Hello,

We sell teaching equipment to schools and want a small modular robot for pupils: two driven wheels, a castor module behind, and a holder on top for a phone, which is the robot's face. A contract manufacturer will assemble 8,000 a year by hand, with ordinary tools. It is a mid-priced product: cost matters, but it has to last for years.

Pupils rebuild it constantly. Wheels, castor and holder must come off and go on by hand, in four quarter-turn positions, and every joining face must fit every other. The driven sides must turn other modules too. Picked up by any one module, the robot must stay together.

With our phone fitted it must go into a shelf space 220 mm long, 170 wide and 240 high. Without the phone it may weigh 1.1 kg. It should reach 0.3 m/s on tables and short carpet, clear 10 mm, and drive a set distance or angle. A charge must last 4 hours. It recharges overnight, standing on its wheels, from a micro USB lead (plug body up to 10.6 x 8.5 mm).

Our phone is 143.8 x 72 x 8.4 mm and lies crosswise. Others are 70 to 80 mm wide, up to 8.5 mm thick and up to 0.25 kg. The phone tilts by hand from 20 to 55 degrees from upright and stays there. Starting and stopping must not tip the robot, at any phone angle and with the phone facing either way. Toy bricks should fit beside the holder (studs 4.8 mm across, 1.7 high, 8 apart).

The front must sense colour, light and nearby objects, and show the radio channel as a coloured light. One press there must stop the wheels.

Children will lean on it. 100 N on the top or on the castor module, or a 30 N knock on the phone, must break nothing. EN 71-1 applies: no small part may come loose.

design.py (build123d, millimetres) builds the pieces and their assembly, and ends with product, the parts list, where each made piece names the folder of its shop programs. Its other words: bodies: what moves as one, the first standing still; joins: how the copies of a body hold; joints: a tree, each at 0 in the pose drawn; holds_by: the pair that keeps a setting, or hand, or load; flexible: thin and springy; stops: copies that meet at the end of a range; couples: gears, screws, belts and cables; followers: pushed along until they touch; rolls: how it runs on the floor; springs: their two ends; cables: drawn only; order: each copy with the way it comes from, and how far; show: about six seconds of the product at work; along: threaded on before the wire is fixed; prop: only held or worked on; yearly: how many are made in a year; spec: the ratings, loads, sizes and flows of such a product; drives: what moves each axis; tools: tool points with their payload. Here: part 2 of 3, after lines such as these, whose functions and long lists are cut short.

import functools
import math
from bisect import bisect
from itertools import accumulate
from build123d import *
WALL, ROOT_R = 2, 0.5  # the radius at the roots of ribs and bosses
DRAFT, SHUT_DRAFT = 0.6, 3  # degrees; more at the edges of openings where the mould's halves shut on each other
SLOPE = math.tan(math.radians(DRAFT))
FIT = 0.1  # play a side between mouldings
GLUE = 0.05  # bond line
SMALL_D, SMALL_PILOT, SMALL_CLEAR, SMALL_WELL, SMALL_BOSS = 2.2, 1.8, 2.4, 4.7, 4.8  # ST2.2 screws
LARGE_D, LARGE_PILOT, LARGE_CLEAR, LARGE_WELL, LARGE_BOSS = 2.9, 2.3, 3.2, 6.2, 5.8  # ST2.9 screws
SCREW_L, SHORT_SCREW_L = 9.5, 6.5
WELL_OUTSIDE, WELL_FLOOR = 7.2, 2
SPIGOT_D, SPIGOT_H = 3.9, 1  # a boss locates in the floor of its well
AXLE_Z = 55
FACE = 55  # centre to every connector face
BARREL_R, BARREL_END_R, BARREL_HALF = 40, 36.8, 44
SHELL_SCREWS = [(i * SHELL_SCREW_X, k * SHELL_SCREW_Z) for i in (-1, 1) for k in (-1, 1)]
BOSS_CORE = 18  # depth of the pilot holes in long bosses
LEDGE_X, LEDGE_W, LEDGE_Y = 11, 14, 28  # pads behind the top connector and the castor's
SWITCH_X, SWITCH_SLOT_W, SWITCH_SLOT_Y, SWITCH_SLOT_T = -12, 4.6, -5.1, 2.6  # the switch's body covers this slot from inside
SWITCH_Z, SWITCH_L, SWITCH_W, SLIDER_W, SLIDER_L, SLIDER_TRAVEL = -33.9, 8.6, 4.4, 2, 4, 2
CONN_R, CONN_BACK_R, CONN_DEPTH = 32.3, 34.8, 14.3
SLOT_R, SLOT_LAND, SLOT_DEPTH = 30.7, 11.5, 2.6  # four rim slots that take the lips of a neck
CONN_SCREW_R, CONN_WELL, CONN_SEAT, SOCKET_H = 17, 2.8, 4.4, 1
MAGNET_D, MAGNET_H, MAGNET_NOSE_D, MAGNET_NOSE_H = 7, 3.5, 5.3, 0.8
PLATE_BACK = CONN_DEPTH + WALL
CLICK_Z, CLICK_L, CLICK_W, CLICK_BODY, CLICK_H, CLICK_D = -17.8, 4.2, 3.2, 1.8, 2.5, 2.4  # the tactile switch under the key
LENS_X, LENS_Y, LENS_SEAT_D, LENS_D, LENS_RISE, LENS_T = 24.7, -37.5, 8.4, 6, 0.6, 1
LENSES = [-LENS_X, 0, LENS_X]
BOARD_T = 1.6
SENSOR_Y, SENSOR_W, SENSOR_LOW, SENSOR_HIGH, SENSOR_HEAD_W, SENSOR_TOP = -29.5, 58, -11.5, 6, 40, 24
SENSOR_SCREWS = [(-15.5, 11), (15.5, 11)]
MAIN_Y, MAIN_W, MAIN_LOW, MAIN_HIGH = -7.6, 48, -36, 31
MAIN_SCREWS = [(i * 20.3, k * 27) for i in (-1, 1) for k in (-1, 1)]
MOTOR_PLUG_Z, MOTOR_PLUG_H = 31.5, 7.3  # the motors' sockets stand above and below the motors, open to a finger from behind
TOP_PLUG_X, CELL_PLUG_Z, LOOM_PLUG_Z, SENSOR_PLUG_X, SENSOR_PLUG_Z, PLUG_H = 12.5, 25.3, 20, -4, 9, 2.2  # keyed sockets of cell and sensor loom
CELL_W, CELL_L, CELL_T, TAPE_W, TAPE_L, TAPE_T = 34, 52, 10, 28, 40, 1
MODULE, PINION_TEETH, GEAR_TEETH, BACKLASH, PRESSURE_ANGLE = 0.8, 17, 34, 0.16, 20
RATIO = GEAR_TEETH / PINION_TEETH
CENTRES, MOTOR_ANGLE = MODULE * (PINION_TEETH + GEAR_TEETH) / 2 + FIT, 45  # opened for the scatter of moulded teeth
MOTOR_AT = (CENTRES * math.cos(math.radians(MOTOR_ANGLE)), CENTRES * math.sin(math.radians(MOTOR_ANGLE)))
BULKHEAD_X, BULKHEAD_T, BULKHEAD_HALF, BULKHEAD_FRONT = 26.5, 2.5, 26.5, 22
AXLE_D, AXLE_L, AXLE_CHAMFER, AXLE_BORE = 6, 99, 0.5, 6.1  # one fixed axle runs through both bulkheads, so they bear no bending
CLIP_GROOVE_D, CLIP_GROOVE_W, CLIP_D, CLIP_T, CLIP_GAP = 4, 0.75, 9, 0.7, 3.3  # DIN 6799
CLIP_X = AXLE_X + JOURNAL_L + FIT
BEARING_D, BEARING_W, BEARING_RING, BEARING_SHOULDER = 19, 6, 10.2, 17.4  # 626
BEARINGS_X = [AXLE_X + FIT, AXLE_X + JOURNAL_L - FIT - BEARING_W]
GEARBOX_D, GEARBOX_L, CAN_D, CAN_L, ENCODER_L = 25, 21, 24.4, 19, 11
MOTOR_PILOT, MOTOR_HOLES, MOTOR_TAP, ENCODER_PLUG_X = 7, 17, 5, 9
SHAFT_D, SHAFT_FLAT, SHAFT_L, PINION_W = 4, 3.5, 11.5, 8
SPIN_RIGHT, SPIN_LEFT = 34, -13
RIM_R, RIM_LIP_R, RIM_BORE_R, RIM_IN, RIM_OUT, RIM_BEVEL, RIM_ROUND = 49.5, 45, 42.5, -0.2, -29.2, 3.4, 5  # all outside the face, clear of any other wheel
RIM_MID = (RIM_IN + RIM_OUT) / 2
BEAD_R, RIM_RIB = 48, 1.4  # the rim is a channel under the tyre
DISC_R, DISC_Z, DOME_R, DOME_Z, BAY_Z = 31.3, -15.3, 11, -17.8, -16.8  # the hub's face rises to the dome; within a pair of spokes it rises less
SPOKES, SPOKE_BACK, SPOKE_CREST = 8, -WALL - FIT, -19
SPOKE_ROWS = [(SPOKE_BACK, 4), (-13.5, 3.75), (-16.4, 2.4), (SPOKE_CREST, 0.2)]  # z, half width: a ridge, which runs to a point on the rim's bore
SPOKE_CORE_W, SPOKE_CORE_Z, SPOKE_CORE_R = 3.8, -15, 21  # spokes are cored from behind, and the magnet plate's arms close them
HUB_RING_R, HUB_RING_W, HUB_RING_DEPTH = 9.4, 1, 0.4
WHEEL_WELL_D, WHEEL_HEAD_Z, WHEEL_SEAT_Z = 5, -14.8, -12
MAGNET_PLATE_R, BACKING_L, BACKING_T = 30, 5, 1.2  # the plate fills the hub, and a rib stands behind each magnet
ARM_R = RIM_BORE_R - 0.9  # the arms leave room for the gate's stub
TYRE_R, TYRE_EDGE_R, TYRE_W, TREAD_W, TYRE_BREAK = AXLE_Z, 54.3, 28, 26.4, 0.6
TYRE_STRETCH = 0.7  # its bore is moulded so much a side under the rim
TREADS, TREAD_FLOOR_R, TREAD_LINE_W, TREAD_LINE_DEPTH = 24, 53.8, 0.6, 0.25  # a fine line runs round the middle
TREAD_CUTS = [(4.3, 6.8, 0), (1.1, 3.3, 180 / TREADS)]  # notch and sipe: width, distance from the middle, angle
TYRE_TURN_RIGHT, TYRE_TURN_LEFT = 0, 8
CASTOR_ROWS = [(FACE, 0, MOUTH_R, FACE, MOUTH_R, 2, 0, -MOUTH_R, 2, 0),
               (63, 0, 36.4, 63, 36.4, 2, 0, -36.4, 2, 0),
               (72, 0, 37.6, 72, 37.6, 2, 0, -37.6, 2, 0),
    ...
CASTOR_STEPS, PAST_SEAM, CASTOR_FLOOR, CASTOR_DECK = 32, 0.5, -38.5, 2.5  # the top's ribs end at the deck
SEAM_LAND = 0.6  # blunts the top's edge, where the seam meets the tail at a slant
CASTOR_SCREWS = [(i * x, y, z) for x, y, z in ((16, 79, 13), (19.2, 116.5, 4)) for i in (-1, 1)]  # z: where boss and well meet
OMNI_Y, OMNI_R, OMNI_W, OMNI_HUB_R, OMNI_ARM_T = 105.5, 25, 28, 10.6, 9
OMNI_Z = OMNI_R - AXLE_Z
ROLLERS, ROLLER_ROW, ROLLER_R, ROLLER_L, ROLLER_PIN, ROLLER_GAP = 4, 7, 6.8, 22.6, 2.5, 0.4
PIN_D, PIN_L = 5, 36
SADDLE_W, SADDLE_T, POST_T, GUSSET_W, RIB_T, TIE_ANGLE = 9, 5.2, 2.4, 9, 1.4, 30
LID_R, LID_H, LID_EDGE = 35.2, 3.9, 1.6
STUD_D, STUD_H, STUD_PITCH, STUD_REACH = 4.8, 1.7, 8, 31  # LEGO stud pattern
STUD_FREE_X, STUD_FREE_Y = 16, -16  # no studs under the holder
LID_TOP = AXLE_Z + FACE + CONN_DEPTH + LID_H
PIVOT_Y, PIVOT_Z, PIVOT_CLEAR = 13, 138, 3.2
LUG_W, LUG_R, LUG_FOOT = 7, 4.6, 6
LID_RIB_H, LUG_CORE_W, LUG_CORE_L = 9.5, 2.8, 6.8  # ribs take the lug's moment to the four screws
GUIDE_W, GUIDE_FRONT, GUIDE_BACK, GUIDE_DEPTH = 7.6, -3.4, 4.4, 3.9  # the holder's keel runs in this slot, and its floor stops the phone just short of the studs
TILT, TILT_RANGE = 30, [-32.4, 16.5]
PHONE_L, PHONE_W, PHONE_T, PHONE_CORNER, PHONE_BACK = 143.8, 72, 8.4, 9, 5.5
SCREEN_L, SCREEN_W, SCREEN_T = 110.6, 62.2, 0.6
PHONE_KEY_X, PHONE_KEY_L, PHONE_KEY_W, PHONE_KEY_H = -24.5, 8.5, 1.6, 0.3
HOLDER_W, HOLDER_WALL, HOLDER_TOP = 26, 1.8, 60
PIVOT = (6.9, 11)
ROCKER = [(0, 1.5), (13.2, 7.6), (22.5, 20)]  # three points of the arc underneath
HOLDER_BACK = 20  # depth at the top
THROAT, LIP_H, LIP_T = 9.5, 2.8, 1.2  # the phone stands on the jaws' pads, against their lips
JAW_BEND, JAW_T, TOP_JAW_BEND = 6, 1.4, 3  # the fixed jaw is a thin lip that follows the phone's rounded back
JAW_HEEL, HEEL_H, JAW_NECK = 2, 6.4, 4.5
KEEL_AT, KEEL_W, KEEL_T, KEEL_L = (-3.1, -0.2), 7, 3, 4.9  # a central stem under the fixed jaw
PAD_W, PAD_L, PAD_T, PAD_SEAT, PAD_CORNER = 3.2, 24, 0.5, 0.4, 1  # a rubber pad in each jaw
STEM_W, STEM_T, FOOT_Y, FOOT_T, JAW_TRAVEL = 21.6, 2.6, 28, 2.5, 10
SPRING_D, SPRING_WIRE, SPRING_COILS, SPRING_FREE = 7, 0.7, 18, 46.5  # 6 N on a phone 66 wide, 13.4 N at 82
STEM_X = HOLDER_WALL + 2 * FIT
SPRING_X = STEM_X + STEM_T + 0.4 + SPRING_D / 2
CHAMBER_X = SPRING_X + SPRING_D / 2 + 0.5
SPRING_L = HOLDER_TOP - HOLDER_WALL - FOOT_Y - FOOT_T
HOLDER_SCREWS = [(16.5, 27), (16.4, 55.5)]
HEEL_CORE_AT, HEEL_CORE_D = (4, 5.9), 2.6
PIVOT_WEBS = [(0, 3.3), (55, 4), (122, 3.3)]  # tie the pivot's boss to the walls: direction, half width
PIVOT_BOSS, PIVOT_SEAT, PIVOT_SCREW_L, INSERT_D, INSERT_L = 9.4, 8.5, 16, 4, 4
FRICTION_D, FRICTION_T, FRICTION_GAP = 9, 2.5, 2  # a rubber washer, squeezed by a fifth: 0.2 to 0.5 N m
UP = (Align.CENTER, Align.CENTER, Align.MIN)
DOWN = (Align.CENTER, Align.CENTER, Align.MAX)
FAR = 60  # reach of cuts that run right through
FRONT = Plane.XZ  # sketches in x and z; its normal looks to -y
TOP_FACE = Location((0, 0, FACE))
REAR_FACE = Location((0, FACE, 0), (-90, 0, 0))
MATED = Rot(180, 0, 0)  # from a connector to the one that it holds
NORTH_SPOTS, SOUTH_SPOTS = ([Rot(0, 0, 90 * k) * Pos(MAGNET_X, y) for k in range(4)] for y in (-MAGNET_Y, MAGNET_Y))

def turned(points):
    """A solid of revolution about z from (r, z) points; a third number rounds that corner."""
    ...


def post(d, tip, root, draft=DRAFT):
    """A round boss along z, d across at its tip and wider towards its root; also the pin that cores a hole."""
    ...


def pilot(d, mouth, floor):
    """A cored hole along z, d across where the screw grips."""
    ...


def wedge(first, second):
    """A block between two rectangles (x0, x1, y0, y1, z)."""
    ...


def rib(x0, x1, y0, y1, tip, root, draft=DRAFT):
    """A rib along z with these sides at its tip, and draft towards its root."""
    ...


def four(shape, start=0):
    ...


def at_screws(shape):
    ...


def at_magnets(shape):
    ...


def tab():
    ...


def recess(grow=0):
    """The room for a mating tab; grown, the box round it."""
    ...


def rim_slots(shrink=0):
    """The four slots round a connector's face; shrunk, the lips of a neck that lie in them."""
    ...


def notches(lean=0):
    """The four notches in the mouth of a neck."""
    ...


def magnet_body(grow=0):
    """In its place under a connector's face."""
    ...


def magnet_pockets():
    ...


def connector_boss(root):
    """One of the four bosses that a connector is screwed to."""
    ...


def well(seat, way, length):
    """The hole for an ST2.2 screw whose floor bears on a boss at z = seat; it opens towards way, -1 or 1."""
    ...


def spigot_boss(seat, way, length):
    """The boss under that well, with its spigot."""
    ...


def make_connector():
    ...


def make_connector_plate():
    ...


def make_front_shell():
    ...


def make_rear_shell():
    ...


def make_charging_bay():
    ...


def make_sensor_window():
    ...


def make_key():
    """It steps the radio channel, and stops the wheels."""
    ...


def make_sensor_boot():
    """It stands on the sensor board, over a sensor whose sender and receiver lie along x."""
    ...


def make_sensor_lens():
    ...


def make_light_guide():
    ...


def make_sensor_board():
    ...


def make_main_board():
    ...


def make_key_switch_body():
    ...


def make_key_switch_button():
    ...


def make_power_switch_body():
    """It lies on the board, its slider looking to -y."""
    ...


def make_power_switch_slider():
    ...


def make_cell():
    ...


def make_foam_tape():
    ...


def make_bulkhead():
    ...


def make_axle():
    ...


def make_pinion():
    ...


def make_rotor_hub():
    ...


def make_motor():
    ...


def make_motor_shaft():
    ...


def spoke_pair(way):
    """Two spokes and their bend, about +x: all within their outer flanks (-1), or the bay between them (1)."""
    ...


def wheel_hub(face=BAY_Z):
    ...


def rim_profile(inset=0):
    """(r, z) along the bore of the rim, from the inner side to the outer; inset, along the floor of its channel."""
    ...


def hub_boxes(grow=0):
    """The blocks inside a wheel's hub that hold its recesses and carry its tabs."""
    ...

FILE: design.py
@functools.cache
def make_wheel():
    with BuildPart() as room:
        add(turned([(0, 0), (CONN_R - WALL, 0), (DISC_R - WALL, DISC_Z + WALL, WALL / 2), (SPOKE_CORE_R - 1, (DISC_Z + BAY_Z) / 2 + WALL), (DOME_R, DOME_Z + WALL), (0, DOME_Z + WALL)]))
        add(hub_boxes() + at_screws(post(WELL_OUTSIDE, WHEEL_SEAT_Z + SOCKET_H, DOME_Z)), mode=Mode.SUBTRACT)
        add(at_magnets(rib(-BACKING_L / 2, BACKING_L / 2, -BACKING_T / 2, BACKING_T / 2, -MAGNET_H - FIT, DOME_Z)), mode=Mode.SUBTRACT)
        with PolarLocations(0, SPOKES, 180 / SPOKES):
            add(wedge((SPOKE_CORE_R + 1, ARM_R - 0.6, -SPOKE_CORE_W / 2, SPOKE_CORE_W / 2, 0), (SPOKE_CORE_R + 2, ARM_R - 0.9, 0.7 - SPOKE_CORE_W / 2, SPOKE_CORE_W / 2 - 0.7, SPOKE_CORE_Z)))
    channel = rim_profile(WALL)
    floor = channel[1][0] + 0.05
    ribs = [(floor, RIM_MID + RIM_RIB / 2 + 0.2), (BEAD_R, RIM_MID + RIM_RIB / 2), (BEAD_R, RIM_MID - RIM_RIB / 2), (floor, RIM_MID - RIM_RIB / 2 - 0.2)]
    with BuildPart() as wheel:
        add([wheel_hub(DOME_Z), *four(spoke_pair(-1))])
        add(four(spoke_pair(1)), mode=Mode.SUBTRACT)
        add(turned([(FAR, 0), *rim_profile(WALL / 2)[1:], (FAR, RIM_OUT + WALL / 2)]), mode=Mode.SUBTRACT)
        Cylinder(RIM_R - 1, FAR, mode=Mode.INTERSECT)
        add([wheel_hub(), *four(tab())])
        add(turned([(RIM_R, RIM_IN), *rim_profile(), (RIM_R, RIM_OUT), (RIM_R, channel[-1][1] - 0.1), *channel[:1:-1], *ribs[::-1], channel[0], (RIM_R, channel[0][1] + 0.1)]))
        add([room.part, *four(recess())], mode=Mode.SUBTRACT)
        add(at_screws(post(SMALL_BOSS + 2 * FIT, WHEEL_SEAT_Z, WHEEL_SEAT_Z + SOCKET_H)), mode=Mode.SUBTRACT)
        with Locations(Plane.XY.offset(DOME_Z).rotated((180, 0, 0))):
            with PolarLocations(CONN_SCREW_R, 4, 45):
                CounterBoreHole(SMALL_CLEAR / 2, WHEEL_WELL_D / 2, WHEEL_HEAD_Z - DOME_Z, WHEEL_SEAT_Z - DOME_Z)
        with BuildSketch(Plane.XY.offset(DOME_Z)):
            Circle(HUB_RING_R)
            Circle(HUB_RING_R - HUB_RING_W, mode=Mode.SUBTRACT)
        extrude(amount=HUB_RING_DEPTH, mode=Mode.SUBTRACT)
    return wheel.part


def make_magnet_plate():
    """It fills the hub, and its arms are the backs of the spokes; its x axis runs along an arm."""
    with BuildPart() as plate:
        with BuildSketch():
            with PolarLocations(0, SPOKES):
                Rectangle(ARM_R, 2 * SPOKE_ROWS[0][1], align=(Align.MIN, Align.CENTER))
            Circle(CONN_R + 2 * FIT, mode=Mode.SUBTRACT)
            with PolarLocations(0, SPOKES):
                Rectangle(ARM_R, SPOKE_CORE_W - 5 * FIT, align=(Align.MIN, Align.CENTER))
            Circle(MAGNET_PLATE_R)
        extrude(amount=-WALL)
        with PolarLocations(0, 1, 180 / SPOKES):
            add(at_screws(post(SMALL_BOSS, WHEEL_SEAT_Z, -WALL)))
            add(hub_boxes(2 * FIT) + magnet_pockets() + at_screws(pilot(SMALL_PILOT, WHEEL_SEAT_Z, -WALL)), mode=Mode.SUBTRACT)
    return plate.part


@functools.cache
def make_tyre():
    edge, bead, bore = TREAD_W / 2, (RIM_IN - RIM_OUT) / 2 - WALL - FIT, RIM_R - TYRE_STRETCH
    with BuildPart() as tyre:
        with BuildSketch(Plane.XZ):
            with BuildLine():
                ThreePointArc((TYRE_EDGE_R, TYRE_BREAK - edge), (TYRE_R, 0), (TYRE_EDGE_R, edge - TYRE_BREAK))
                side = [(TYRE_EDGE_R, edge - TYRE_BREAK), (TYRE_EDGE_R - TYRE_BREAK, edge), (bore, TYRE_W / 2), (bore, bead), (BEAD_R - TYRE_STRETCH, bead - 0.2)]
                Polyline(*side, *[(r, -z) for r, z in side[::-1]])
            make_face()
            with Locations((TYRE_R + TREAD_LINE_W / 2 - TREAD_LINE_DEPTH, 0)):
                Circle(TREAD_LINE_W / 2, mode=Mode.SUBTRACT)
        revolve(axis=Axis.Z)
        for way in (-1, 1):
            for width, start, angle in TREAD_CUTS:
                with BuildSketch(Plane.XY.offset(way * start)):
                    with PolarLocations(TREAD_FLOOR_R + (start < edge / 3) * 0.4, TREADS, angle + 2):
                        Rectangle(WALL, width, align=(Align.MIN, Align.CENTER))
                extrude(amount=way * edge, mode=Mode.SUBTRACT)
    return tyre.part


# ---------------------------------------------------------------- Castor module
def arch(foot, half, out, power, lean, land=0):
    """Points from the seam on one side, or a land above it, over the crown at foot + out, to the other. Power 2 is an ellipse, more is fuller; the feet lean in by so many degrees."""
    turns = [math.pi * (1 - math.cos(k * math.pi / 120)) / 2 for k in range(121)]
    start, lean = land / out.length, out.length * math.tan(math.radians(lean + DRAFT))
    rise = [start + (1 - start) * (math.sin(t) ** (2 / power) if 0 < k < 120 else 0) for k, t in enumerate(turns)]
    return [foot + out * r + Vector((half - lean * r) * math.copysign(abs(math.cos(t)) ** (2 / power), math.cos(t)), 0, 0) for t, r in zip(turns, rise)]


def inner_arch(points, before, after, wall, past):
    """The arch a wall further in, square to the skin through its two neighbours; its feet reach past the seam."""
    middle, moved = (points[0] + points[-1]) / 2, []
    across = (points[0] - middle).cross(points[len(points) // 2] - middle).normalized()
    for k, point in enumerate(points):
        along = (points[min(k + 1, len(points) - 1)] - points[max(k - 1, 0)]).normalized()
        inward = across.cross(along)
        moved.append(point + inward * (wall / abs(inward.dot(along.cross(after[k] - before[k]).normalized()))))
    return [moved[0] + (points[0] - points[1]).normalized() * past, *moved, moved[-1] + (points[-1] - points[-2]).normalized() * past]


def hoop(points, land=0):
    """A closed section: a smooth curve along the points, the lands under its feet, and a line between them."""
    run = [0, *accumulate((b - a).length for a, b in zip(points, points[1:]))]
    spots = [(bisect(run, s := run[-1] * k / 16) - 1, s) for k in range(1, 16)]
    through = [points[0], *(points[i] + (points[i + 1] - points[i]) * ((s - run[i]) / (run[i + 1] - run[i])) for i, s in spots), points[-1]]
    ways = [(b - a).normalized() * (run[-1] / 16) for a, b in (points[:2], points[-2:])]
    down = ((points[0] + points[-1]) / 2 - points[len(points) // 2]).normalized() * land
    base = [points[-1], *([points[-1] + down, points[0] + down] if land else []), points[0]]
    return Wire([Edge.make_spline(through, ways, parameters=list(range(17)), scale=False), *map(Edge.make_line, base, base[1:])])


def even(rows):
    """Rows at even steps of the way along the seam plus half that along the crown, on curves that pass through the given ones and never overshoot them."""
    steps = [math.dist(a[:2], b[:2]) + math.dist(a[3:5], b[3:5]) / 2 for a, b in zip(rows, rows[1:])]
    rates = [[(v - u) / h for u, v in zip(a, b)] for a, b, h in zip(rows, rows[1:], steps)]
    slopes = [rates[0], *([2 * p * q / (p + q) if p * q > 0 else 0 for p, q in zip(a, b)] for a, b in zip(rates, rates[1:])), rates[-1]]
    for i in range(CASTOR_STEPS):
        s, k = i * sum(steps) / (CASTOR_STEPS - 1), 0
        while k < len(steps) - 1 and s > steps[k]:
            s, k = s - steps[k], k + 1
        t, h = s / steps[k], steps[k]
        yield [(1 + 2 * t) * (1 - t) ** 2 * a + t * (1 - t) ** 2 * h * p + t * t * (3 - 2 * t) * b + t * t * (t - 1) * h * q for a, b, p, q in zip(rows[k], rows[k + 1], slopes[k], slopes[k + 1])]


@functools.cache
def castor_skin(side, inset=0):
    """The top (1) or bottom (-1) half of the castor module, solid; inset, its room, which reaches past the seam."""
    rows, land = list(even(CASTOR_ROWS)), SEAM_LAND * (side > 0)
    arches = [arch(Vector(0, y, z), half, *((Vector(0, crown_y - y, crown_z - z), *top) if side > 0 else (Vector(0, 0, keel - z), *bottom)), land)
              for y, z, half, crown_y, crown_z, top, keel, bottom in ((*r[:5], r[5:7], r[7], r[8:]) for r in rows)]
    if inset:
        near = [(max(k - 1, 0), min(k + 1, len(rows) - 1)) for k in range(len(rows))]
        steep = [1 if side > 0 else math.dist(rows[a][:2], rows[b][:2]) / (rows[b][0] - rows[a][0]) for a, b in near]
        arches = [inner_arch(points, arches[a], arches[b], inset, PAST_SEAM * reach + 2 * land) for points, (a, b), reach in zip(arches, near, steep)]
    floor = CASTOR_FLOOR + (inset if side < 0 else -inset / 2)
    with BuildPart() as half:
        add(Solid.make_loft([hoop(points, 0 if inset else land) for points in arches]))
        add(wedge(*[(-FAR, FAR, FACE + 0.05 + side * z * SLOPE, 3 * FAR, z) for z in (floor, BARREL_R)]), mode=Mode.INTERSECT)
    return half.part


def castor_fittings(side):
    """Lips at the mouth, and pads behind the connector's plate."""
    back = FACE + PLATE_BACK + 2 * FIT
    pads = [rib(x - LEDGE_W / 2, x + LEDGE_W / 2, back, back + 1.6, side * LEDGE_Y, side * BARREL_R) for x in (-LEDGE_X, LEDGE_X)]
    slot = FACE + SLOT_DEPTH - 2 * FIT
    draft = wedge((-FAR, FAR, 0, slot - SLOT_R * SLOPE, 0), (-FAR, FAR, 0, slot + (BARREL_R - SLOT_R) * SLOPE, side * BARREL_R))
    lips = [REAR_FACE * MATED * lip for lip in rim_slots(2 * FIT)]
    return [lip & draft for lip in lips if side * lip.center().Z > 0] + pads


def castor_notches(side):
    """The two notches in the mouth of one half; the first opens into the seam."""
    at_seam, at_crown = sorted((notch for notch in (REAR_FACE * MATED * one for one in notches()) if side * notch.center().Z > 0), key=lambda notch: abs(notch.center().Z))
    return [at_seam + Pos(0, 0, -side) * at_seam, at_crown]


def wheel_opening():
    with BuildSketch() as outline:
        with Locations((0, OMNI_Y)):
            RectangleRounded(OMNI_W + 0.8, 2 * OMNI_R, ROLLER_R + 0.4)
            Rectangle(OMNI_W - 2 * WALL, OMNI_R + WALL, align=(Align.CENTER, Align.MIN))  # it runs out at the seam, where the top's tail closes it
    return drafted(outline.sketch, CASTOR_FLOOR + 3 * WALL, CASTOR_FLOOR - 1)


@functools.cache
def make_castor_top():
    inner = OMNI_W / 2 + 1
    posts = [rib(i * inner, i * (inner + POST_T), OMNI_Y - PIN_D / 2 + 0.2, OMNI_Y + PIN_D / 2 - 0.2, OMNI_Z + PIN_D / 2 + GLUE, CASTOR_DECK) for i in (-1, 1)]
    gusset = wedge((inner + 1, inner + POST_T + 0.3, -RIB_T / 2, RIB_T / 2, OMNI_Z + PIN_D), (inner + 1, inner + GUSSET_W, -WALL / 2, WALL / 2, CASTOR_DECK))
    both_sides = [Pos(0, OMNI_Y) * Rot(0, 0, turn) for turn in (0, 180)]
    with BuildPart() as room:
        add(castor_skin(1, WALL))
        add([side * rib(inner + 1, BARREL_R, -WALL / 2, WALL / 2, CASTOR_DECK, BARREL_R) for side in both_sides], mode=Mode.SUBTRACT)
        add(castor_fittings(1) + [Pos(x, y) * spigot_boss(z, -1, BARREL_R) for x, y, z in CASTOR_SCREWS], mode=Mode.SUBTRACT)
        add([rib(i * (inner - 0.4), i * (inner + POST_T + 0.4), OMNI_Y - SADDLE_W / 2, OMNI_Y + SADDLE_W / 2, CASTOR_DECK, BARREL_R) for i in (-1, 1)], mode=Mode.SUBTRACT)
    with BuildPart() as top:
        add(castor_skin(1))
        add(room.part, mode=Mode.SUBTRACT)
        roots = [root for face in top.faces() for root in face.inner_wires() if root.center().Z > BOSS_CORE and root.center().Y < OMNI_Y + SADDLE_W / 2 + 1]
        fillet([edge for root in roots for edge in root.edges()], ROOT_R)
        add(posts + [side * gusset for side in both_sides])
        add([Pos(x, y) * pilot(SMALL_PILOT, z - SPIGOT_H, z + BOSS_CORE) for x, y, z in CASTOR_SCREWS] + castor_notches(1), mode=Mode.SUBTRACT)
    return top.part


@functools.cache
def make_castor_bottom():
    inner = OMNI_W / 2 + 0.5
    tubes = [Pos(x, y) * post(WELL_OUTSIDE, z, CASTOR_FLOOR, 1) for x, y, z in CASTOR_SCREWS]
    tie = rib(0, BARREL_R, -RIB_T / 2, RIB_T / 2, -2 * WALL, CASTOR_FLOOR)
    with BuildPart() as saddle:
        add(rib(inner, inner + SADDLE_T, -SADDLE_W / 2, SADDLE_W / 2, OMNI_Z + PIN_D / 2, CASTOR_FLOOR))
        with BuildSketch(Plane.YZ):
            with Locations((0, OMNI_Z + PIN_D / 2)):
                SlotOverall(2 * PIN_D + GLUE, PIN_D + GLUE, rotation=90)
        extrude(amount=PIN_L / 2 + 2 * FIT, mode=Mode.SUBTRACT)
    with BuildPart() as room:
        add(castor_skin(-1, WALL))
        add(castor_fittings(-1) + [Pos(0, OMNI_Y) * Rot(0, 0, turn) * saddle.part for turn in (0, 180)] + tubes, mode=Mode.SUBTRACT)
        add([Pos(x, y) * Rot(0, 0, 90 - math.copysign(90 - TIE_ANGLE, x)) * tie for x, y, _ in CASTOR_SCREWS if y > OMNI_Y], mode=Mode.SUBTRACT)
    with BuildPart() as bottom:
        add(castor_skin(-1))
        add(room.part, mode=Mode.SUBTRACT)
        add([Pos(x, y) * post(WELL_OUTSIDE, z, -WALL, 1) for x, y, z in CASTOR_SCREWS])  # the wells rise above the seam
        add([Pos(x, y) * well(z, -1, FAR) for x, y, z in CASTOR_SCREWS] + castor_notches(-1) + [wheel_opening()], mode=Mode.SUBTRACT)
    return bottom.part


def roller_body(grow=0):
    ring, end = OMNI_R - ROLLER_R, ROLLER_L / 2
    tip = math.sqrt(OMNI_R ** 2 - end ** 2) - ring + grow
    with BuildPart() as roller:
        with BuildSketch(Plane.XZ) as outline:
            with BuildLine():
                ThreePointArc((tip, -end - grow), (ROLLER_R + grow, 0), (tip, end + grow))
                Polyline((tip, end + grow), (0, end + grow), (0, -end - grow), (tip, -end - grow))
            make_face()
            fillet(outline.vertices().group_by(Axis.X)[-1], 1.2)
        revolve(axis=Axis.Z)
    return roller.part


def roller_places():
    """Two rows, half a pitch apart, about the omni wheel's axis z."""
    return [Rot(0, 0, 360 / ROLLERS * (k + (row > 0) / 2)) * Pos(OMNI_R - ROLLER_R, 0, row * ROLLER_ROW) * Rot(90, 0, 0) for row in (-1, 1) for k in range(ROLLERS)]


def make_roller():
    with BuildPart() as roller:
        add(roller_body())
        Hole(ROLLER_PIN / 2 + GLUE)
    return roller.part


def make_omni_frame():
    with BuildPart() as frame:
        with Locations((0, 0, -ROLLER_ROW), (0, 0, ROLLER_ROW)):
            Cylinder(OMNI_R - 1.2, OMNI_ARM_T)
        fillet(frame.edges().filter_by(GeomType.CIRCLE), 3)
        Cylinder(OMNI_HUB_R, OMNI_W)
        add([place * roller_body(ROLLER_GAP) for place in roller_places()], mode=Mode.SUBTRACT)
        with Locations(*roller_places()):
            Cylinder(ROLLER_PIN / 2, ROLLER_L + 3 * ROLLER_GAP)
        Hole(PIN_D / 2 + FIT)
    return frame.part


# ---------------------------------------------------------------- Cap and phone holder
def make_cap_lid():
    """Upright, with its rim on z = 0."""
    grid = [(k + 0.5) * STUD_PITCH for k in range(-4, 4)]
    studs = [(x, y) for x in grid for y in grid if math.hypot(x, y) < STUD_REACH and (abs(x) > STUD_FREE_X or y < STUD_FREE_Y)]
    eye, under = PIVOT_Z - LID_TOP + LID_H, LID_H - WALL
    screw, side = CONN_SCREW_R * math.sqrt(0.5), LUG_CORE_W / 2 + 3 * FIT
    reach = screw - LARGE_BOSS / 2 + 0.5
    with BuildPart() as lug:
        with BuildSketch(Plane.YZ):
            with Locations((PIVOT_Y, eye)):
                Circle(LUG_R)
            Polygon((PIVOT_Y - LUG_FOOT, LID_H), (PIVOT_Y + LUG_FOOT, LID_H), (PIVOT_Y + LUG_R, eye), (PIVOT_Y - LUG_R, eye), align=None)
        extrude(amount=LUG_W, both=True)
        add(rib(-LUG_W / 2 + 0.05, LUG_W / 2 - 0.05, -FAR, FAR, eye + LUG_R, LID_H), mode=Mode.INTERSECT)
    with BuildPart() as lid:
        Cone(LID_R, LID_R - FIT, LID_H, align=UP)
        fillet(lid.edges().group_by(Axis.Z)[-1], LID_EDGE)
        add(turned([(0, 0), (LID_R - WALL, 0), (LID_R - WALL, under, WALL / 2), (0, under)]), mode=Mode.SUBTRACT)
        add(rib(-GUIDE_W / 2 - RIB_T, GUIDE_W / 2 + RIB_T, GUIDE_FRONT - RIB_T, GUIDE_BACK + RIB_T, under - GUIDE_DEPTH, under))
        with BuildSketch(Plane.XY.offset(LID_H)):
            with Locations(*studs):
                Circle(STUD_D / 2)
        extrude(amount=STUD_H)
        add(lug.part)
        add([Rot(0, 0, turn) * Pos(-screw, y, -CONN_DEPTH) * MATED * connector_boss(-CONN_DEPTH - under) for turn in (0, 180) for y in (-screw, screw)])
        for i in (-1, 1):
            add(rib(-reach, reach, i * screw - RIB_T / 2, i * screw + RIB_T / 2, under - LID_RIB_H, under))
            add(rib(i * side, i * (side + RIB_T), -screw, PIVOT_Y + LUG_FOOT, under - LID_RIB_H, under))
        fillet(lid.edges().filter_by_position(Axis.Z, under - GLUE / 5, under + GLUE / 5).filter_by(lambda edge: (edge @ 0).length < LID_R - 3 * WALL), ROOT_R)
        add(rib(-GUIDE_W / 2, GUIDE_W / 2, GUIDE_FRONT, GUIDE_BACK, LID_H - GUIDE_DEPTH, LID_H), mode=Mode.SUBTRACT)
        for way in (-1, 1):  # the lug is cored on both sides of the rib under it
            add(rib(-LUG_CORE_W / 2, LUG_CORE_W / 2, screw + way * (RIB_T / 2 + 3 * FIT), PIVOT_Y + way * LUG_CORE_L / 2, eye - LUG_R + 1, under - 2 * ROOT_R), mode=Mode.SUBTRACT)
        with BuildSketch(Plane.YZ):
            with Locations((PIVOT_Y, eye)):
                Circle(PIVOT_CLEAR / 2)
        extrude(amount=LUG_W, both=True, mode=Mode.SUBTRACT)
    return lid.part

def holder_outline(inset=0):
    with BuildSketch() as outline:
        with BuildLine():
            ThreePointArc(*ROCKER)
            Polyline(ROCKER[-1], (HOLDER_BACK, HOLDER_TOP), (0, HOLDER_TOP), ROCKER[0])
        make_face()
        fillet(outline.vertices().sort_by(Axis.X)[-1], 10)
        fillet(outline.vertices().group_by(Axis.Y)[-1].sort_by(Axis.X)[-1], 3)
        if inset:
            offset(amount=-inset, kind=Kind.INTERSECTION)
    return outline.sketch


def drafted(sketch, start, end, draft=DRAFT):
    """The sketch drawn out along z from start to end, narrowing as it goes."""
    with BuildPart() as prism:
        extrude(Pos(0, 0, start) * sketch, amount=abs(end - start), dir=(0, 0, math.copysign(1, end - start)), taper=draft)
    return prism.part


def cheek(way):
    """Where the holder bears on the lug, or on the friction washer beside it."""
    return way * (LUG_W / 2 + (way < 0) * FRICTION_GAP)


def holder_half(way):
    """The tray on the side way, -1 or 1, of the seam z = 0."""
    floor, stop, guide = way * (HOLDER_W / 2 - WALL), FOOT_Y + FOOT_T + JAW_TRAVEL + FIT, way * (SPRING_D / 2 + 0.4)
    boss, (low, high) = (WELL_OUTSIDE if way < 0 else SMALL_BOSS) / 2, (y for _, y in HOLDER_SCREWS)
    with BuildPart() as room:
        add(drafted(holder_outline(HOLDER_WALL), 0, floor))
        add(rib(CHAMBER_X + FIT, CHAMBER_X + FIT + RIB_T, low - boss, HOLDER_TOP, 0, floor), mode=Mode.SUBTRACT)
        add(rib(SPRING_X - RIB_T / 2, SPRING_X + RIB_T / 2, stop, HOLDER_TOP, guide, floor), mode=Mode.SUBTRACT)  # guides the spring; its lower end stops the jaw
        add([rib(CHAMBER_X + 1, FAR, low - boss, low + boss, 0, floor), rib(CHAMBER_X + 1, FAR, high - boss, HOLDER_TOP, 0, floor)], mode=Mode.SUBTRACT)
        add(Pos(*PIVOT) * post(PIVOT_BOSS, cheek(way), floor), mode=Mode.SUBTRACT)
        add([Pos(*PIVOT) * Rot(0, 0, turn) * rib(-FAR, 0, -reach, reach, cheek(way), floor) for turn, reach in PIVOT_WEBS], mode=Mode.SUBTRACT)
        fillet(room.edges().filter_by_position(Axis.Z, floor - GLUE, floor + GLUE), ROOT_R)
    with BuildPart() as half:
        add(drafted(holder_outline(), 0, way * HOLDER_W / 2))
        add([room.part, *holder_openings(way)], mode=Mode.SUBTRACT)
    return half.part


def holder_openings(way):
    """The slot for the jaw's stem, and the room that the lug sweeps."""
    slot = rib(HOLDER_WALL + FIT, STEM_X + STEM_T + FIT, HOLDER_TOP - HOLDER_WALL - 1, HOLDER_TOP + 1, way * (STEM_W / 2 + 2 * FIT), 0, SHUT_DRAFT)
    with BuildSketch() as sweep:
        with Locations(PIVOT):
            Circle(LUG_R + 0.4)
            for turn in (TILT_RANGE[0], 0, TILT_RANGE[1]):
                Trapezoid(2 * LUG_FOOT + 3, 3 * LUG_R, 80, rotation=TILT - turn, align=(Align.CENTER, Align.MAX))
    return [slot, drafted(sweep.sketch, 0, cheek(way), SHUT_DRAFT)]


def jaw_outline(bend, wall, reach):
    """A hook round the phone's lower edge, from a back that rises to y = reach to a lip on the screen side."""
    front, floor = -THROAT, -PAD_SEAT
    with BuildSketch() as hook:
        with BuildLine():
            Polyline((-bend, floor), (front, floor), (front, LIP_H), (front - LIP_T, LIP_H), (front - LIP_T, floor - wall), (-bend, floor - wall))
            TangentArc((-bend, floor - wall), (wall, floor + bend), tangent=(1, 0))
            Polyline((wall, floor + bend), (wall, reach), (0, reach), (0, floor + bend))
            TangentArc((0, floor + bend), (-bend, floor), tangent=(0, -1))
        make_face()
        low, high = hook.vertices().group_by(Axis.X)[0].sort_by(Axis.Y)
        fillet(low, LIP_T)
        fillet(hook.vertices().sort_by_distance(high)[0], LIP_T / 2)
    return hook.sketch


def make_jaw_pad():
    with BuildPart() as pad:
        with BuildSketch():
            RectangleRounded(PAD_W, PAD_L, PAD_CORNER)
        extrude(amount=PAD_T)
    return pad.part


def make_holder_body():
    """The half with the fixed jaw; it takes the screws."""
    with BuildSketch() as heel:
        add(holder_outline())
        Rectangle(JAW_HEEL, HEEL_H, align=Align.MIN, mode=Mode.INTERSECT)
        add(jaw_outline(JAW_BEND, JAW_T, HEEL_H))
    with BuildSketch() as keel:
        with Locations(KEEL_AT):
            Rectangle(KEEL_T, KEEL_L, rotation=TILT, align=(Align.CENTER, Align.MAX))
    with BuildPart() as body:
        add([holder_half(1), *[drafted(part.sketch, 0, way * width / 2) for part, width in ((heel, HOLDER_W), (keel, KEEL_W)) for way in (-1, 1)]])
        add([Pos(*at) * post(SPIGOT_D, -SPIGOT_H, 0) for at in HOLDER_SCREWS])
        add([Pos(*at) * pilot(SMALL_PILOT, -SPIGOT_H, HOLDER_W / 2 - WALL) for at in HOLDER_SCREWS], mode=Mode.SUBTRACT)
        add([Pos(*PIVOT) * pilot(INSERT_D - FIT, cheek(1), HOLDER_W / 2 - WALL), Pos(*HEEL_CORE_AT) * pilot(HEEL_CORE_D, cheek(1), HOLDER_W / 2 - WALL)], mode=Mode.SUBTRACT)
    return body.part


def heel_room():
    """The cover's corner is cut away for the fixed jaw, and more widely beside the lug."""
    return [rib(-WALL, x, -WALL, HEEL_H - FIT, z, 0, SHUT_DRAFT) for x, z in ((JAW_HEEL - GLUE, -HOLDER_W / 2), (JAW_HEEL + 1, cheek(-1)))]


def make_holder_cover():
    with BuildPart() as cover:
        add(holder_half(-1))
        add(heel_room(), mode=Mode.SUBTRACT)
        add([Pos(*at) * well(0, -1, HOLDER_W) for at in HOLDER_SCREWS] + [Pos(*PIVOT) * post(LARGE_WELL - 0.2, -PIVOT_SEAT, -HOLDER_W)], mode=Mode.SUBTRACT)
        with Locations(PIVOT):
            Hole(PIVOT_CLEAR / 2)
    return cover.part


def make_sliding_jaw():
    back, top = STEM_X + STEM_T, PHONE_W - JAW_NECK
    hook = Pos(0, PHONE_W) * Rot(180, 0, 0) * jaw_outline(TOP_JAW_BEND, HOLDER_WALL, JAW_NECK)
    with BuildSketch() as stem:
        Polygon((STEM_X, FOOT_Y), (CHAMBER_X - FIT, FOOT_Y), (CHAMBER_X - FIT, FOOT_Y + FOOT_T), (back, FOOT_Y + FOOT_T), (back, top - 1.5),
                (1, top + 3.5), (0.4, top + 0.4), (STEM_X, top - 1.5), align=None)
    with BuildPart() as jaw:
        for way in (-1, 1):
            add([drafted(hook, 0, way * HOLDER_W / 2), drafted(stem.sketch, 0, way * STEM_W / 2)])
        with Locations(Location((SPRING_X, FOOT_Y + FOOT_T - 0.3, 0), (-90, 0, 0))):
            Cone(SPRING_D / 2 - SPRING_WIRE - 4 * FIT, 1.5, 3, align=UP)  # seats the spring
    return jaw.part


def make_jaw_spring():
    with BuildPart() as spring:
        Cylinder(SPRING_D / 2, SPRING_L, align=UP)
        Hole(SPRING_D / 2 - SPRING_WIRE)
    return spring.part


def make_phone():
    """Its back lies on z = 0."""
    with BuildPart() as phone:
        with BuildSketch():
            RectangleRounded(PHONE_L, PHONE_W, PHONE_CORNER)
        extrude(amount=PHONE_T)
        fillet(phone.edges().group_by(Axis.Z)[0], PHONE_BACK)
        fillet(phone.edges().group_by(Axis.Z)[-1], 0.8)
        with BuildSketch(Plane.XY.offset(PHONE_T)):
            Rectangle(SCREEN_L, SCREEN_W)
            with Locations((-62.4, 23), (-62.4, 13.8)):
                Circle(1.6)  # flash and camera
            with Locations((-62.4, -1)):
                SlotOverall(11, 1.2, rotation=90)  # earpiece
            with Locations((-62.4, -10.7)):
                SlotOverall(5, 2.2, rotation=90)
        extrude(amount=-SCREEN_T, mode=Mode.SUBTRACT)
        with BuildSketch(Plane.YZ.offset(PHONE_L / 2)):
            with Locations((0, PHONE_T - 3.6)):
                SlotOverall(7.5, 2.4)  # charging socket
                with GridLocations(42, 0, 2, 1), GridLocations(2, 0, 6, 1):
                    Circle(0.5)  # speaker and microphone
        extrude(amount=-3, mode=Mode.SUBTRACT)
        with BuildSketch(Plane.XZ.offset(PHONE_W / 2 + PHONE_KEY_H)):
            with Locations((PHONE_KEY_X, PHONE_T - 2.6)):
                SlotOverall(PHONE_KEY_L, PHONE_KEY_W)
        extrude(amount=-1)
    return phone.part


def make_phone_screen():
    with BuildPart() as screen:
        Box(SCREEN_L, SCREEN_W, SCREEN_T, align=DOWN)
    return screen.part


# ---------------------------------------------------------------- Standard parts
def pan_screw(d, length, head, high, point):
    with BuildPart() as screw:
        add(turned([(0, -length), (d / 10 if point > d / 2 else d / 2 - point, -length), (d / 2, point - length), (d / 2, 0), (head / 2, 0), (head / 2, high), (0, high)]))
        fillet(screw.edges().group_by(Axis.Z)[-1], 0.5 * high)
        with Locations((0, 0, high)):
            Box(0.55 * head, 0.14 * head, high, mode=Mode.SUBTRACT)
            Box(0.14 * head, 0.55 * head, high, mode=Mode.SUBTRACT)
    return screw.part


def make_small_screw():
    return pan_screw(SMALL_D, SCREW_L, 4.2, 1.8, 1.8)


def make_board_screw():
    return pan_screw(SMALL_D, SHORT_SCREW_L, 4.2, 1.8, 1.8)


def make_connector_screw():
    return pan_screw(LARGE_D, SCREW_L, 5.5, 2.4, 2.3)


def make_pivot_screw():
    return pan_screw(3, PIVOT_SCREW_L, 5.6, 2.4, 0.35)


def socketed(points, top, across, depth):
    with BuildPart() as screw:
        add(turned(points))
        with BuildSketch(Plane.XY.offset(top)):
            RegularPolygon(across / 2, 6, major_radius=False)
        extrude(amount=-depth, mode=Mode.SUBTRACT)
    return screw.part


def make_motor_screw():
    return socketed([(0, -6), (1.2, -6), (1.5, -5.7), (1.5, -1.86), (3.36, 0), (0, 0)], 0, 2, 1.3)


def make_axle_clip():
    with BuildPart() as clip:
        with BuildSketch():
            Circle(CLIP_D / 2)
            Circle(CLIP_GROOVE_D / 2, mode=Mode.SUBTRACT)
            Rectangle(CLIP_D, CLIP_GAP, align=(Align.MAX, Align.CENTER), mode=Mode.SUBTRACT)
        extrude(amount=CLIP_T)
    return clip.part


def ring(bore, outside, high, edge=0):
    with BuildPart() as part:
        Cylinder(outside / 2, high, align=UP)
        if edge:
            chamfer(part.edges().filter_by(GeomType.CIRCLE), edge)
        if bore:
            Hole(bore / 2)
    return part.part


def make_bearing_inner():
    return ring(AXLE_D, BEARING_RING, BEARING_W)


def make_bearing_outer():
    return ring(BEARING_RING + 0.2, BEARING_D, BEARING_W, 0.3)


def make_friction_washer():
    return ring(PIVOT_CLEAR, FRICTION_D, FRICTION_T)


def make_magnet():
    with BuildPart() as magnet:
        add(magnet_body())
        chamfer(magnet.edges().group_by(Axis.Z)[-1], 0.15)
    return magnet.part


def make_castor_pin():
    return ring(0, PIN_D, PIN_L, 0.5)


def make_insert():
    return turned([(1.5, 0), (INSERT_D / 2, 0), (INSERT_D / 2, -INSERT_L), (1.5, -INSERT_L)])


# ---------------------------------------------------------------- Places
BODY = Pos(0, 0, AXLE_Z)
DRIVES = [BODY * Rot(0, 90, 0), BODY * Rot(0, -90, 0)]  # right, left; z looks out along the axle
SPINS = [SPIN_RIGHT, SPIN_LEFT]
ROTORS = [drive * Location((0, 0, FACE), (0, 0, spin)) for drive, spin in zip(DRIVES, SPINS)]
WHEELS = [rotor * MATED for rotor in ROTORS]
MOTORS = [drive * Location((*MOTOR_AT, BULKHEAD_X), (0, 0, MOTOR_ANGLE)) for drive in DRIVES]
SHAFTS = [motor * Rot(0, 0, 180 + 180 / PINION_TEETH - RATIO * (spin - MOTOR_ANGLE)) for motor, spin in zip(MOTORS, SPINS)]
TOP, REAR = BODY * TOP_FACE, BODY * REAR_FACE
CASTOR, CAP = REAR * MATED, TOP * MATED
CONNECTORS = [*ROTORS, TOP, REAR, CASTOR, CAP]
OMNI = Location((0, OMNI_Y, OMNI_R), (0, 90, 0))
HOLDER = Location((0, PIVOT_Y, PIVOT_Z), (-TILT, 0, 0)) * Plane.YZ.location * Pos(-PIVOT[0], -PIVOT[1])
PHONE = HOLDER * Location((PHONE_T + FIT - THROAT, PHONE_W / 2, 0), (0, -90, 0))
PADS = [HOLDER * Location((-(THROAT + JAW_BEND) / 2, y, 0), (turn, 0, 0)) for y, turn in ((-PAD_SEAT, -90), (PHONE_W + PAD_SEAT, 90))]
MAIN = BODY * Location((0, MAIN_Y, 0), (90, 180, 0))
SENSORS = BODY * FRONT.location * Pos(0, 0, -SENSOR_Y - BOARD_T)
CLICK, POWER = SENSORS * Pos(0, CLICK_Z, BOARD_T), MAIN * Pos(-SWITCH_X, SWITCH_Z, BOARD_T)
BACKWARD = Rot(-90, 0, 0)  # a screw whose head looks to +y
SCREW_SPOTS = [Rot(0, 0, 45 + 90 * k) * Pos(CONN_SCREW_R, 0) for k in range(4)]
WELL_SEAT = SPIGOT_H + WELL_FLOOR

if __name__ == "__main__":
    connector, plate, magnet, wheel, tyre, magnet_plate = make_connector(), make_connector_plate(), make_magnet(), make_wheel(), make_tyre(), make_magnet_plate()
    bulkhead, motor, shaft, pinion, hub = make_bulkhead(), make_motor(), make_motor_shaft(), make_pinion(), make_rotor_hub()
    clip, inner_ring, outer_ring = make_axle_clip(), make_bearing_inner(), make_bearing_outer()
    small_screw, board_screw, connector_screw, motor_screw = make_small_screw(), make_board_screw(), make_connector_screw(), make_motor_screw()
    lens, boot, pad, roller = make_sensor_lens(), make_sensor_boot(), make_jaw_pad(), make_roller()
    assembly = Compound(children=[
        BODY * make_front_shell(),  # Front shell-1
        BODY * make_rear_shell(),  # Rear shell-1
        *[BODY * Pos(x, WELL_SEAT, z) * BACKWARD * small_screw for x, z in SHELL_SCREWS],  # Shell screw
        BODY * make_charging_bay(),  # Charging bay-1
        BODY * make_sensor_window(),  # Sensor window-1
        *[BODY * FRONT.location * Pos(x, 0, -LENS_Y) * lens for x in LENSES],  # Sensor lens
        *[SENSORS * Pos(x, 0, BOARD_T) * boot for x in LENSES],  # Sensor boot
        BODY * make_key(),  # Key-1
        CLICK * make_key_switch_body(),  # Key switch body-1
        CLICK * make_key_switch_button(),  # Key switch button-1
        BODY * make_light_guide(),  # Light guide-1
        SENSORS * make_sensor_board(),  # Sensor board-1
        MAIN * make_main_board(),  # Main board-1
        POWER * make_power_switch_body(),  # Power switch body-1
        POWER * make_power_switch_slider(),  # Power switch slider-1
        *[BODY * Pos(x, SENSOR_Y + BOARD_T, z) * BACKWARD * board_screw for x, z in SENSOR_SCREWS],  # Sensor board screw
        *[BODY * Pos(x, MAIN_Y + BOARD_T, z) * BACKWARD * small_screw for x, z in MAIN_SCREWS],  # Main board screw
        MAIN * Pos(0, 0, -TAPE_T) * make_foam_tape(),  # Foam tape-1
        MAIN * Pos(0, 0, -TAPE_T - CELL_T) * make_cell(),  # Cell-1
        *[at * connector for at in CONNECTORS],  # Connector
        *[at * plate for at in (TOP, REAR, CASTOR)],  # Connector plate
        *[at * spot * Pos(0, 0, -CONN_WELL) * connector_screw for at in CONNECTORS for spot in SCREW_SPOTS],  # Connector screw
        *[at * spot * magnet for at in CONNECTORS + WHEELS for spot in NORTH_SPOTS],  # North magnet
        *[at * spot * magnet for at in CONNECTORS + WHEELS for spot in SOUTH_SPOTS],  # South magnet
        *[at * Pos(0, 0, BULKHEAD_X) * bulkhead for at in DRIVES],  # Bulkhead
        *[at * motor for at in MOTORS],  # Motor
        *[at * shaft for at in SHAFTS],  # Motor shaft
        *[at * Pos(0, y * MOTOR_HOLES / 2, BULKHEAD_T) * motor_screw for at in MOTORS for y in (-1, 1)],  # Motor screw
        *[at * Pos(0, 0, SHAFT_L - PINION_W) * pinion for at in SHAFTS],  # Pinion
        *[at * hub for at in ROTORS],  # Rotor hub
        *[at * Pos(0, 0, x) * inner_ring for at in DRIVES for x in BEARINGS_X],  # Bearing inner ring
        *[at * Pos(0, 0, x) * outer_ring for at in DRIVES for x in BEARINGS_X],  # Bearing outer ring
        DRIVES[0] * make_axle(),  # Axle-1
        *[at * Pos(0, 0, CLIP_X - FACE) * clip for at in ROTORS],  # Axle clip
        *[at * wheel for at in WHEELS],  # Wheel
        *[at * Location((0, 0, RIM_MID), (0, 0, turn)) * tyre for at, turn in zip(WHEELS, (TYRE_TURN_RIGHT, TYRE_TURN_LEFT))],  # Tyre
        *[at * Rot(0, 0, -180 / SPOKES) * magnet_plate for at in WHEELS],  # Magnet plate
        *[at * spot * Pos(0, 0, WHEEL_HEAD_Z) * MATED * small_screw for at in WHEELS for spot in SCREW_SPOTS],  # Wheel screw
        BODY * make_castor_top(),  # Castor top-1
        BODY * make_castor_bottom(),  # Castor bottom-1
        *[BODY * Pos(x, y, z - WELL_SEAT) * MATED * small_screw for x, y, z in CASTOR_SCREWS],  # Castor screw
        OMNI * Pos(0, 0, -PIN_L / 2) * make_castor_pin(),  # Castor pin-1
        OMNI * make_omni_frame(),  # Omni frame-1
        *[OMNI * at * roller for at in roller_places()],  # Omni roller
        Pos(0, 0, LID_TOP - LID_H) * make_cap_lid(),  # Cap lid-1
        HOLDER * make_holder_body(),  # Holder body-1
        HOLDER * make_holder_cover(),  # Holder cover-1
        *[HOLDER * Pos(*at, -WELL_SEAT) * MATED * small_screw for at in HOLDER_SCREWS],  # Holder screw
        HOLDER * Pos(*PIVOT, -PIVOT_SEAT) * MATED * make_pivot_screw(),  # Pivot screw-1
        HOLDER * Pos(*PIVOT, (FRICTION_T - FRICTION_GAP - LUG_W) / 2) * MATED * make_friction_washer(),  # Friction washer-1
        HOLDER * Pos(*PIVOT, LUG_W / 2) * MATED * make_insert(),  # Insert-1
        HOLDER * make_sliding_jaw(),  # Sliding jaw-1
        *[at * pad for at in PADS],  # Jaw pad
        HOLDER * Location((SPRING_X, FOOT_Y + FOOT_T, 0), (-90, 0, 0)) * make_jaw_spring(),  # Jaw spring-1
        PHONE * make_phone(),  # Phone-1
        PHONE * Pos(0, 0, PHONE_T) * make_phone_screen(),  # Phone screen-1
    ])


def copies(name, *numbers):
    return [f"{name}-{n}" for n in numbers]


def span(name, first, last):
    return copies(name, *range(first, last + 1))


def point(place, *local):
    return [round(v, 3) for v in (place * Pos(*local)).position]


def heading(place, *local):
    return [round(a - b, 4) for a, b in zip((place * Pos(*local)).position, place.position)]


def moulded(folder, material, finish):
    return {"folder": folder, "material": material, "finish": finish}


def magnets(n):
    """The eight magnets of connector n, north poles first; 7 and 8 are the wheels."""
    return span("North magnet", 4 * n - 3, 4 * n) + span("South magnet", 4 * n - 3, 4 * n)


def connector_screws(n):
    return span("Connector screw", 4 * n - 3, 4 * n)


def put(names, way, travel):
    return {"put": [names] if isinstance(names, str) else names, "from": way, "travel": travel}


def connector_group(n):
    """Magnets go into connector n from behind."""
    return {"group": f"connector {n}", "steps": [{"put": [f"Connector-{n}"]}, put(magnets(n), heading(CONNECTORS[n - 1], 0, 0, -1), 16)]}


def closed_connector(n, back):
    way = heading(CONNECTORS[n - 1], 0, 0, 1)
    return [connector_group(n), {"group": f"closed connector {n}", "steps": [{"put": [back]}, put(f"@connector {n}", way, 20), put(connector_screws(n), way, 20)]}]


def drive_groups(n):
    out, into = heading(DRIVES[n - 1], 0, 0, 1), heading(DRIVES[n - 1], 0, 0, -1)
    bearing = lambda k: [f"Bearing inner ring-{k}", f"Bearing outer ring-{k}"]
    return [connector_group(n),
            {"group": f"hub {n}", "steps": [{"put": [f"Rotor hub-{n}"]}, put(bearing(2 * n - 1), into, 10), put(bearing(2 * n), out, 15)]},
            {"group": f"motor {n}", "steps": [{"put": [f"Motor-{n}", f"Motor shaft-{n}"]}]},
            {"group": f"bulkhead {n}", "steps": [{"put": [f"Bulkhead-{n}"]}, put(f"@motor {n}", into, 15), put(span("Motor screw", 2 * n - 1, 2 * n), out, 15), put(f"Pinion-{n}", out, 12)]}]


def onto_axle(n):
    out = heading(DRIVES[n - 1], 0, 0, 1)
    return [put(f"@bulkhead {n}", out, 80), put(f"@hub {n}", out, 25), put(f"Axle clip-{n}", heading(ROTORS[n - 1], 1, 0, 0), 45), put(f"@connector {n}", out, 20), put(connector_screws(n), out, 20)]


def wheel_groups(n):
    out, into = heading(DRIVES[n - 1], 0, 0, 1), heading(DRIVES[n - 1], 0, 0, -1)
    return [{"group": f"magnet plate {n}", "steps": [{"put": [f"Magnet plate-{n}"]}, put(magnets(6 + n), out, 15)]},
            {"group": f"wheel {n}", "steps": [{"put": [f"Wheel-{n}"]}, put(f"@magnet plate {n}", into, 25), put(span("Wheel screw", 4 * n - 3, 4 * n), out, 20), put(f"Tyre-{n}", out, 32)]}]


def loom(d, pitch, colours, route):
    """Cores side by side along a route of (point, direction, direction of the row)."""
    return [{"d": d, "finish": f"{colour} plastic", "through": [["body", [round(p + (k - (len(colours) - 1) / 2) * pitch * r, 3) for p, r in zip(at, row)], way] for at, way, row in route]}
            for k, colour in enumerate(colours)]


def motor_loom(n):
    """From the encoder's socket, in a loop round the motor, to the main board. Both are alike, pin 1 to pin 1, and longer than the straight way."""
    motor, drive = MOTORS[n - 1], DRIVES[n - 1]
    level = -GEARBOX_L - CAN_L - 2 - BOARD_T - PLUG_H
    return loom(0.9, 1.25, ["red", "black", *["grey"] * 4], [
        (point(motor, ENCODER_PLUG_X + 2, 0, level), heading(motor, 1, 0, 0), heading(motor, 0, 1, 0)),
        (point(motor, GEARBOX_D / 2 + 5, 0, level + 8), heading(motor, 0, 0, 1), heading(motor, 0, 1, 0)),
        (point(drive, MOTOR_PLUG_Z, MOTOR_AT[1], -1), heading(drive, 0, -1, 0), heading(drive, -0.3, 0, 0.95)),
        (point(drive, MOTOR_PLUG_Z, MAIN_Y + BOARD_T + MOTOR_PLUG_H, 0), heading(drive, 0, -1, 0), heading(drive, 0, 0, 1))])


X, Y, Z = [1, 0, 0], [0, 1, 0], [0, 0, 1]
PLUG_Y, LOOP_Z = MAIN_Y + BOARD_T + PLUG_H, AXLE_Z + MAIN_HIGH + 4
CELL_Y = MAIN_Y - TAPE_T - CELL_T / 2
CELL_LOOM = loom(1.4, 2, ["red", "black"], [
    ([TOP_PLUG_X, CELL_Y, AXLE_Z + CELL_L / 2], Z, X), ([TOP_PLUG_X, CELL_Y, AXLE_Z + MAIN_HIGH - 1], Z, X),
    ([TOP_PLUG_X, (CELL_Y + PLUG_Y) / 2, LOOP_Z], Y, X), ([TOP_PLUG_X, PLUG_Y, AXLE_Z + MAIN_HIGH - 1], [0, 0, -1], X)])
SENSOR_LOOM = loom(0.8, 1, ["red", "black", *["grey"] * 10], [
    ([SENSOR_PLUG_X, SENSOR_Y + BOARD_T + 1.5, AXLE_Z + SENSOR_PLUG_Z + 3], Z, X), ([SENSOR_PLUG_X - 4, SENSOR_Y + 6, AXLE_Z + CELL_L / 2], [-0.2, 0.4, 1], X),
    ([-TOP_PLUG_X, CELL_Y + 3, LOOP_Z], Y, X), ([-TOP_PLUG_X, PLUG_Y + 0.8, AXLE_Z + MAIN_HIGH - 1.5], [0, 0, -1], X), ([-TOP_PLUG_X, PLUG_Y - 0.7, AXLE_Z + LOOM_PLUG_Z + 2.5], [0, 0, -1], X)])
WHITE, GREY, SMOKE = "#f1f1ef plastic", "#cfcdd8 plastic", "#26262c plastic"
DIFFUSING = "#38343a plastic"  # a tinted, light-scattering grade: dark until its lamps are lit
MOTOR_NAME = "gear motor 25GA-310, 3.7 V, 45:1, 130 rpm, 0.06 N m, 1 A stall, with Hall encoder"
OMNI_NAME = "double omni wheel 50 x 28, 8 rollers, bore 5"
PHONE_NAME = "smartphone, 5 inch, 143.8 x 72 x 8.4"
POWER_NAME = "slide switch OS102011MA1Q, right angle, 12 V 0.1 A, with detent"
CLICK_NAME = "tactile switch 4.2 x 3.2 x 2.5, surface mount, 1.6 N"
MOTOR_RPM, MOTOR_RATED, MOTOR_STALL, STALL_AMPS, MESH_EFFICIENCY = 130, 0.06, 0.2, 1, 0.9
TRIP_VOLTS, SHUNT_OHMS = 0.2, 0.39  # the controller holds each motor to 0.51 A, so a blocked one takes 1 W
RAMP_SECONDS = 1  # the controller's least time from rest to full speed, and back: 0.37 m/s2, where the castor lifts at 0.57 in the phone's worst pose
SIDES = ["right", "left"]
MATES = [(1, 7), (2, 8), (3, 6), (4, 5)]  # connectors that hold each other
PHONE_UP = heading(HOLDER, 0, 1, 0)
ROLLER_COPIES = span("Omni roller", 1, 2 * ROLLERS)

product = {
    "name": "Fable Go modular classroom robot",
    "yearly": 8000,
    "pieces": {
        "Front shell": moulded("front_shell", "ABS", WHITE),
        "Rear shell": moulded("rear_shell", "ABS", WHITE),
        "Sensor window": moulded("sensor_window", "PC", SMOKE),
        "Sensor lens": moulded("sensor_lens", "acrylic", "clear"),
        "Light guide": moulded("light_guide", "PC", DIFFUSING),
        "Sensor boot": moulded("sensor_boot", "silicone", "black rubber"),
        "Key": moulded("key", "ABS", "#101010 plastic"),
        "Charging bay": moulded("charging_bay", "ABS", WHITE),
        "Connector": moulded("connector", "ABS", GREY),
        "Connector plate": moulded("connector_plate", "ABS", GREY),
        "Bulkhead": moulded("bulkhead", "PA6-GF30", "black plastic"),
        "Pinion": moulded("pinion", "PA6", "#e6dcc0 plastic"),
        "Rotor hub": moulded("rotor_hub", "acetal (POM)", WHITE),
        "Wheel": moulded("wheel", "ABS", WHITE),
        "Magnet plate": moulded("magnet_plate", "ABS", WHITE),
        "Tyre": moulded("tyre", "rubber NR", "black rubber"),
        "Castor top": moulded("castor_top", "ABS", WHITE),
        "Castor bottom": moulded("castor_bottom", "ABS", WHITE),
        "Cap lid": moulded("cap_lid", "ABS", WHITE),
        "Holder body": moulded("holder_body", "ABS", WHITE),
        "Holder cover": moulded("holder_cover", "ABS", WHITE),
        "Sliding jaw": moulded("sliding_jaw", "ABS", WHITE),
        "Jaw pad": {"folder": "jaw_pad", "material": "rubber EPDM", "finish": "#d8d8d6 rubber"},
        "Axle": {"folder": "axle", "material": "free-cutting steel 11SMnPb30", "finish": "blackened steel"},
        "Jaw spring": {"folder": "jaw_spring", "material": "stainless steel 304", "finish": "stainless steel"},
        "Main board": {"folder": "main_board", "material": "FR4", "finish": "green plastic"},
        "Sensor board": {"folder": "sensor_board", "material": "FR4", "finish": "black plastic"},
        "Cell": {"bought": "rechargeable lithium-polymer pouch cell 103450, 3.7 V, 2 Ah, 10 x 34 x 52, with plug and a protection board that has its own thermistor cut-out", "material": "cell in aluminium foil", "finish": "aluminium", "grams": 35},
        "Foam tape": {"bought": "double-sided foam tape 28 x 40 x 1", "material": "foam", "finish": "grey plastic", "grams": 0.3},
        "Motor": {"bought": MOTOR_NAME, "material": "steel", "finish": "zinc steel", "grams": 68,
                  "threads": [{"male": False, "d": 3, "pitch": 0.5, "from": [0, y * MOTOR_HOLES / 2, 0], "to": [0, y * MOTOR_HOLES / 2, -MOTOR_TAP]} for y in (-1, 1)]},
        "Motor shaft": {"bought": MOTOR_NAME, "material": "steel", "finish": "steel", "grams": 2},
        "Axle clip": {"bought": "DIN6799 4", "flexible": True},
        "Key switch body": {"bought": CLICK_NAME, "material": "PA6", "finish": "black plastic", "grams": 0.06},
        "Key switch button": {"bought": CLICK_NAME, "material": "acetal (POM)", "finish": "grey plastic", "grams": 0.01},
        "Power switch body": {"bought": POWER_NAME, "material": "steel", "finish": "zinc steel", "grams": 0.4},
        "Power switch slider": {"bought": POWER_NAME, "material": "PA6", "finish": "black plastic", "grams": 0.04},
        "Bearing inner ring": {"bought": "BEARING 626"},
        "Bearing outer ring": {"bought": "BEARING 626"},
        **{f"{pole} magnet": {"bought": f"stepped neodymium magnet 7 x 3.5, nose 5.3 x 0.8, N52, nickel-plated, {pole.lower()} pole at the nose", "material": "neodymium", "finish": "chrome", "grams": 0.91}
           for pole in ("North", "South")},
        "Motor screw": {"bought": "ISO10642 M3x6"},  # with a locking patch
        "Connector screw": {"bought": "TAPPING 2.9x9.5"},
        **{f"{name} screw": {"bought": "TAPPING 2.2x9.5"} for name in ("Shell", "Main board", "Wheel", "Castor", "Holder")},
        "Sensor board screw": {"bought": "TAPPING 2.2x6.5"},
        "Pivot screw": {"bought": "ISO7045 M3x16"},
        "Friction washer": {"bought": "rubber washer 3.2 x 9 x 2.5, EPDM, 70 Shore A", "material": "rubber EPDM", "finish": "grey rubber", "grams": 0.2},
        "Insert": {"bought": "INSERT M3x4"},
        "Castor pin": {"bought": "ISO2338 5x36"},
        "Omni frame": {"bought": OMNI_NAME, "material": "PA6", "finish": "#8b8f8f plastic", "grams": 17},
        "Omni roller": {"bought": OMNI_NAME, "material": "TPU", "finish": "#e8380d plastic", "grams": 2.7},
        "Phone": {"bought": PHONE_NAME, "material": "PC", "finish": "#e4e4e8 plastic", "grams": 140, "prop": True},
        "Phone screen": {"bought": PHONE_NAME, "material": "glass", "finish": "black plastic", "grams": 10, "prop": True},
    },
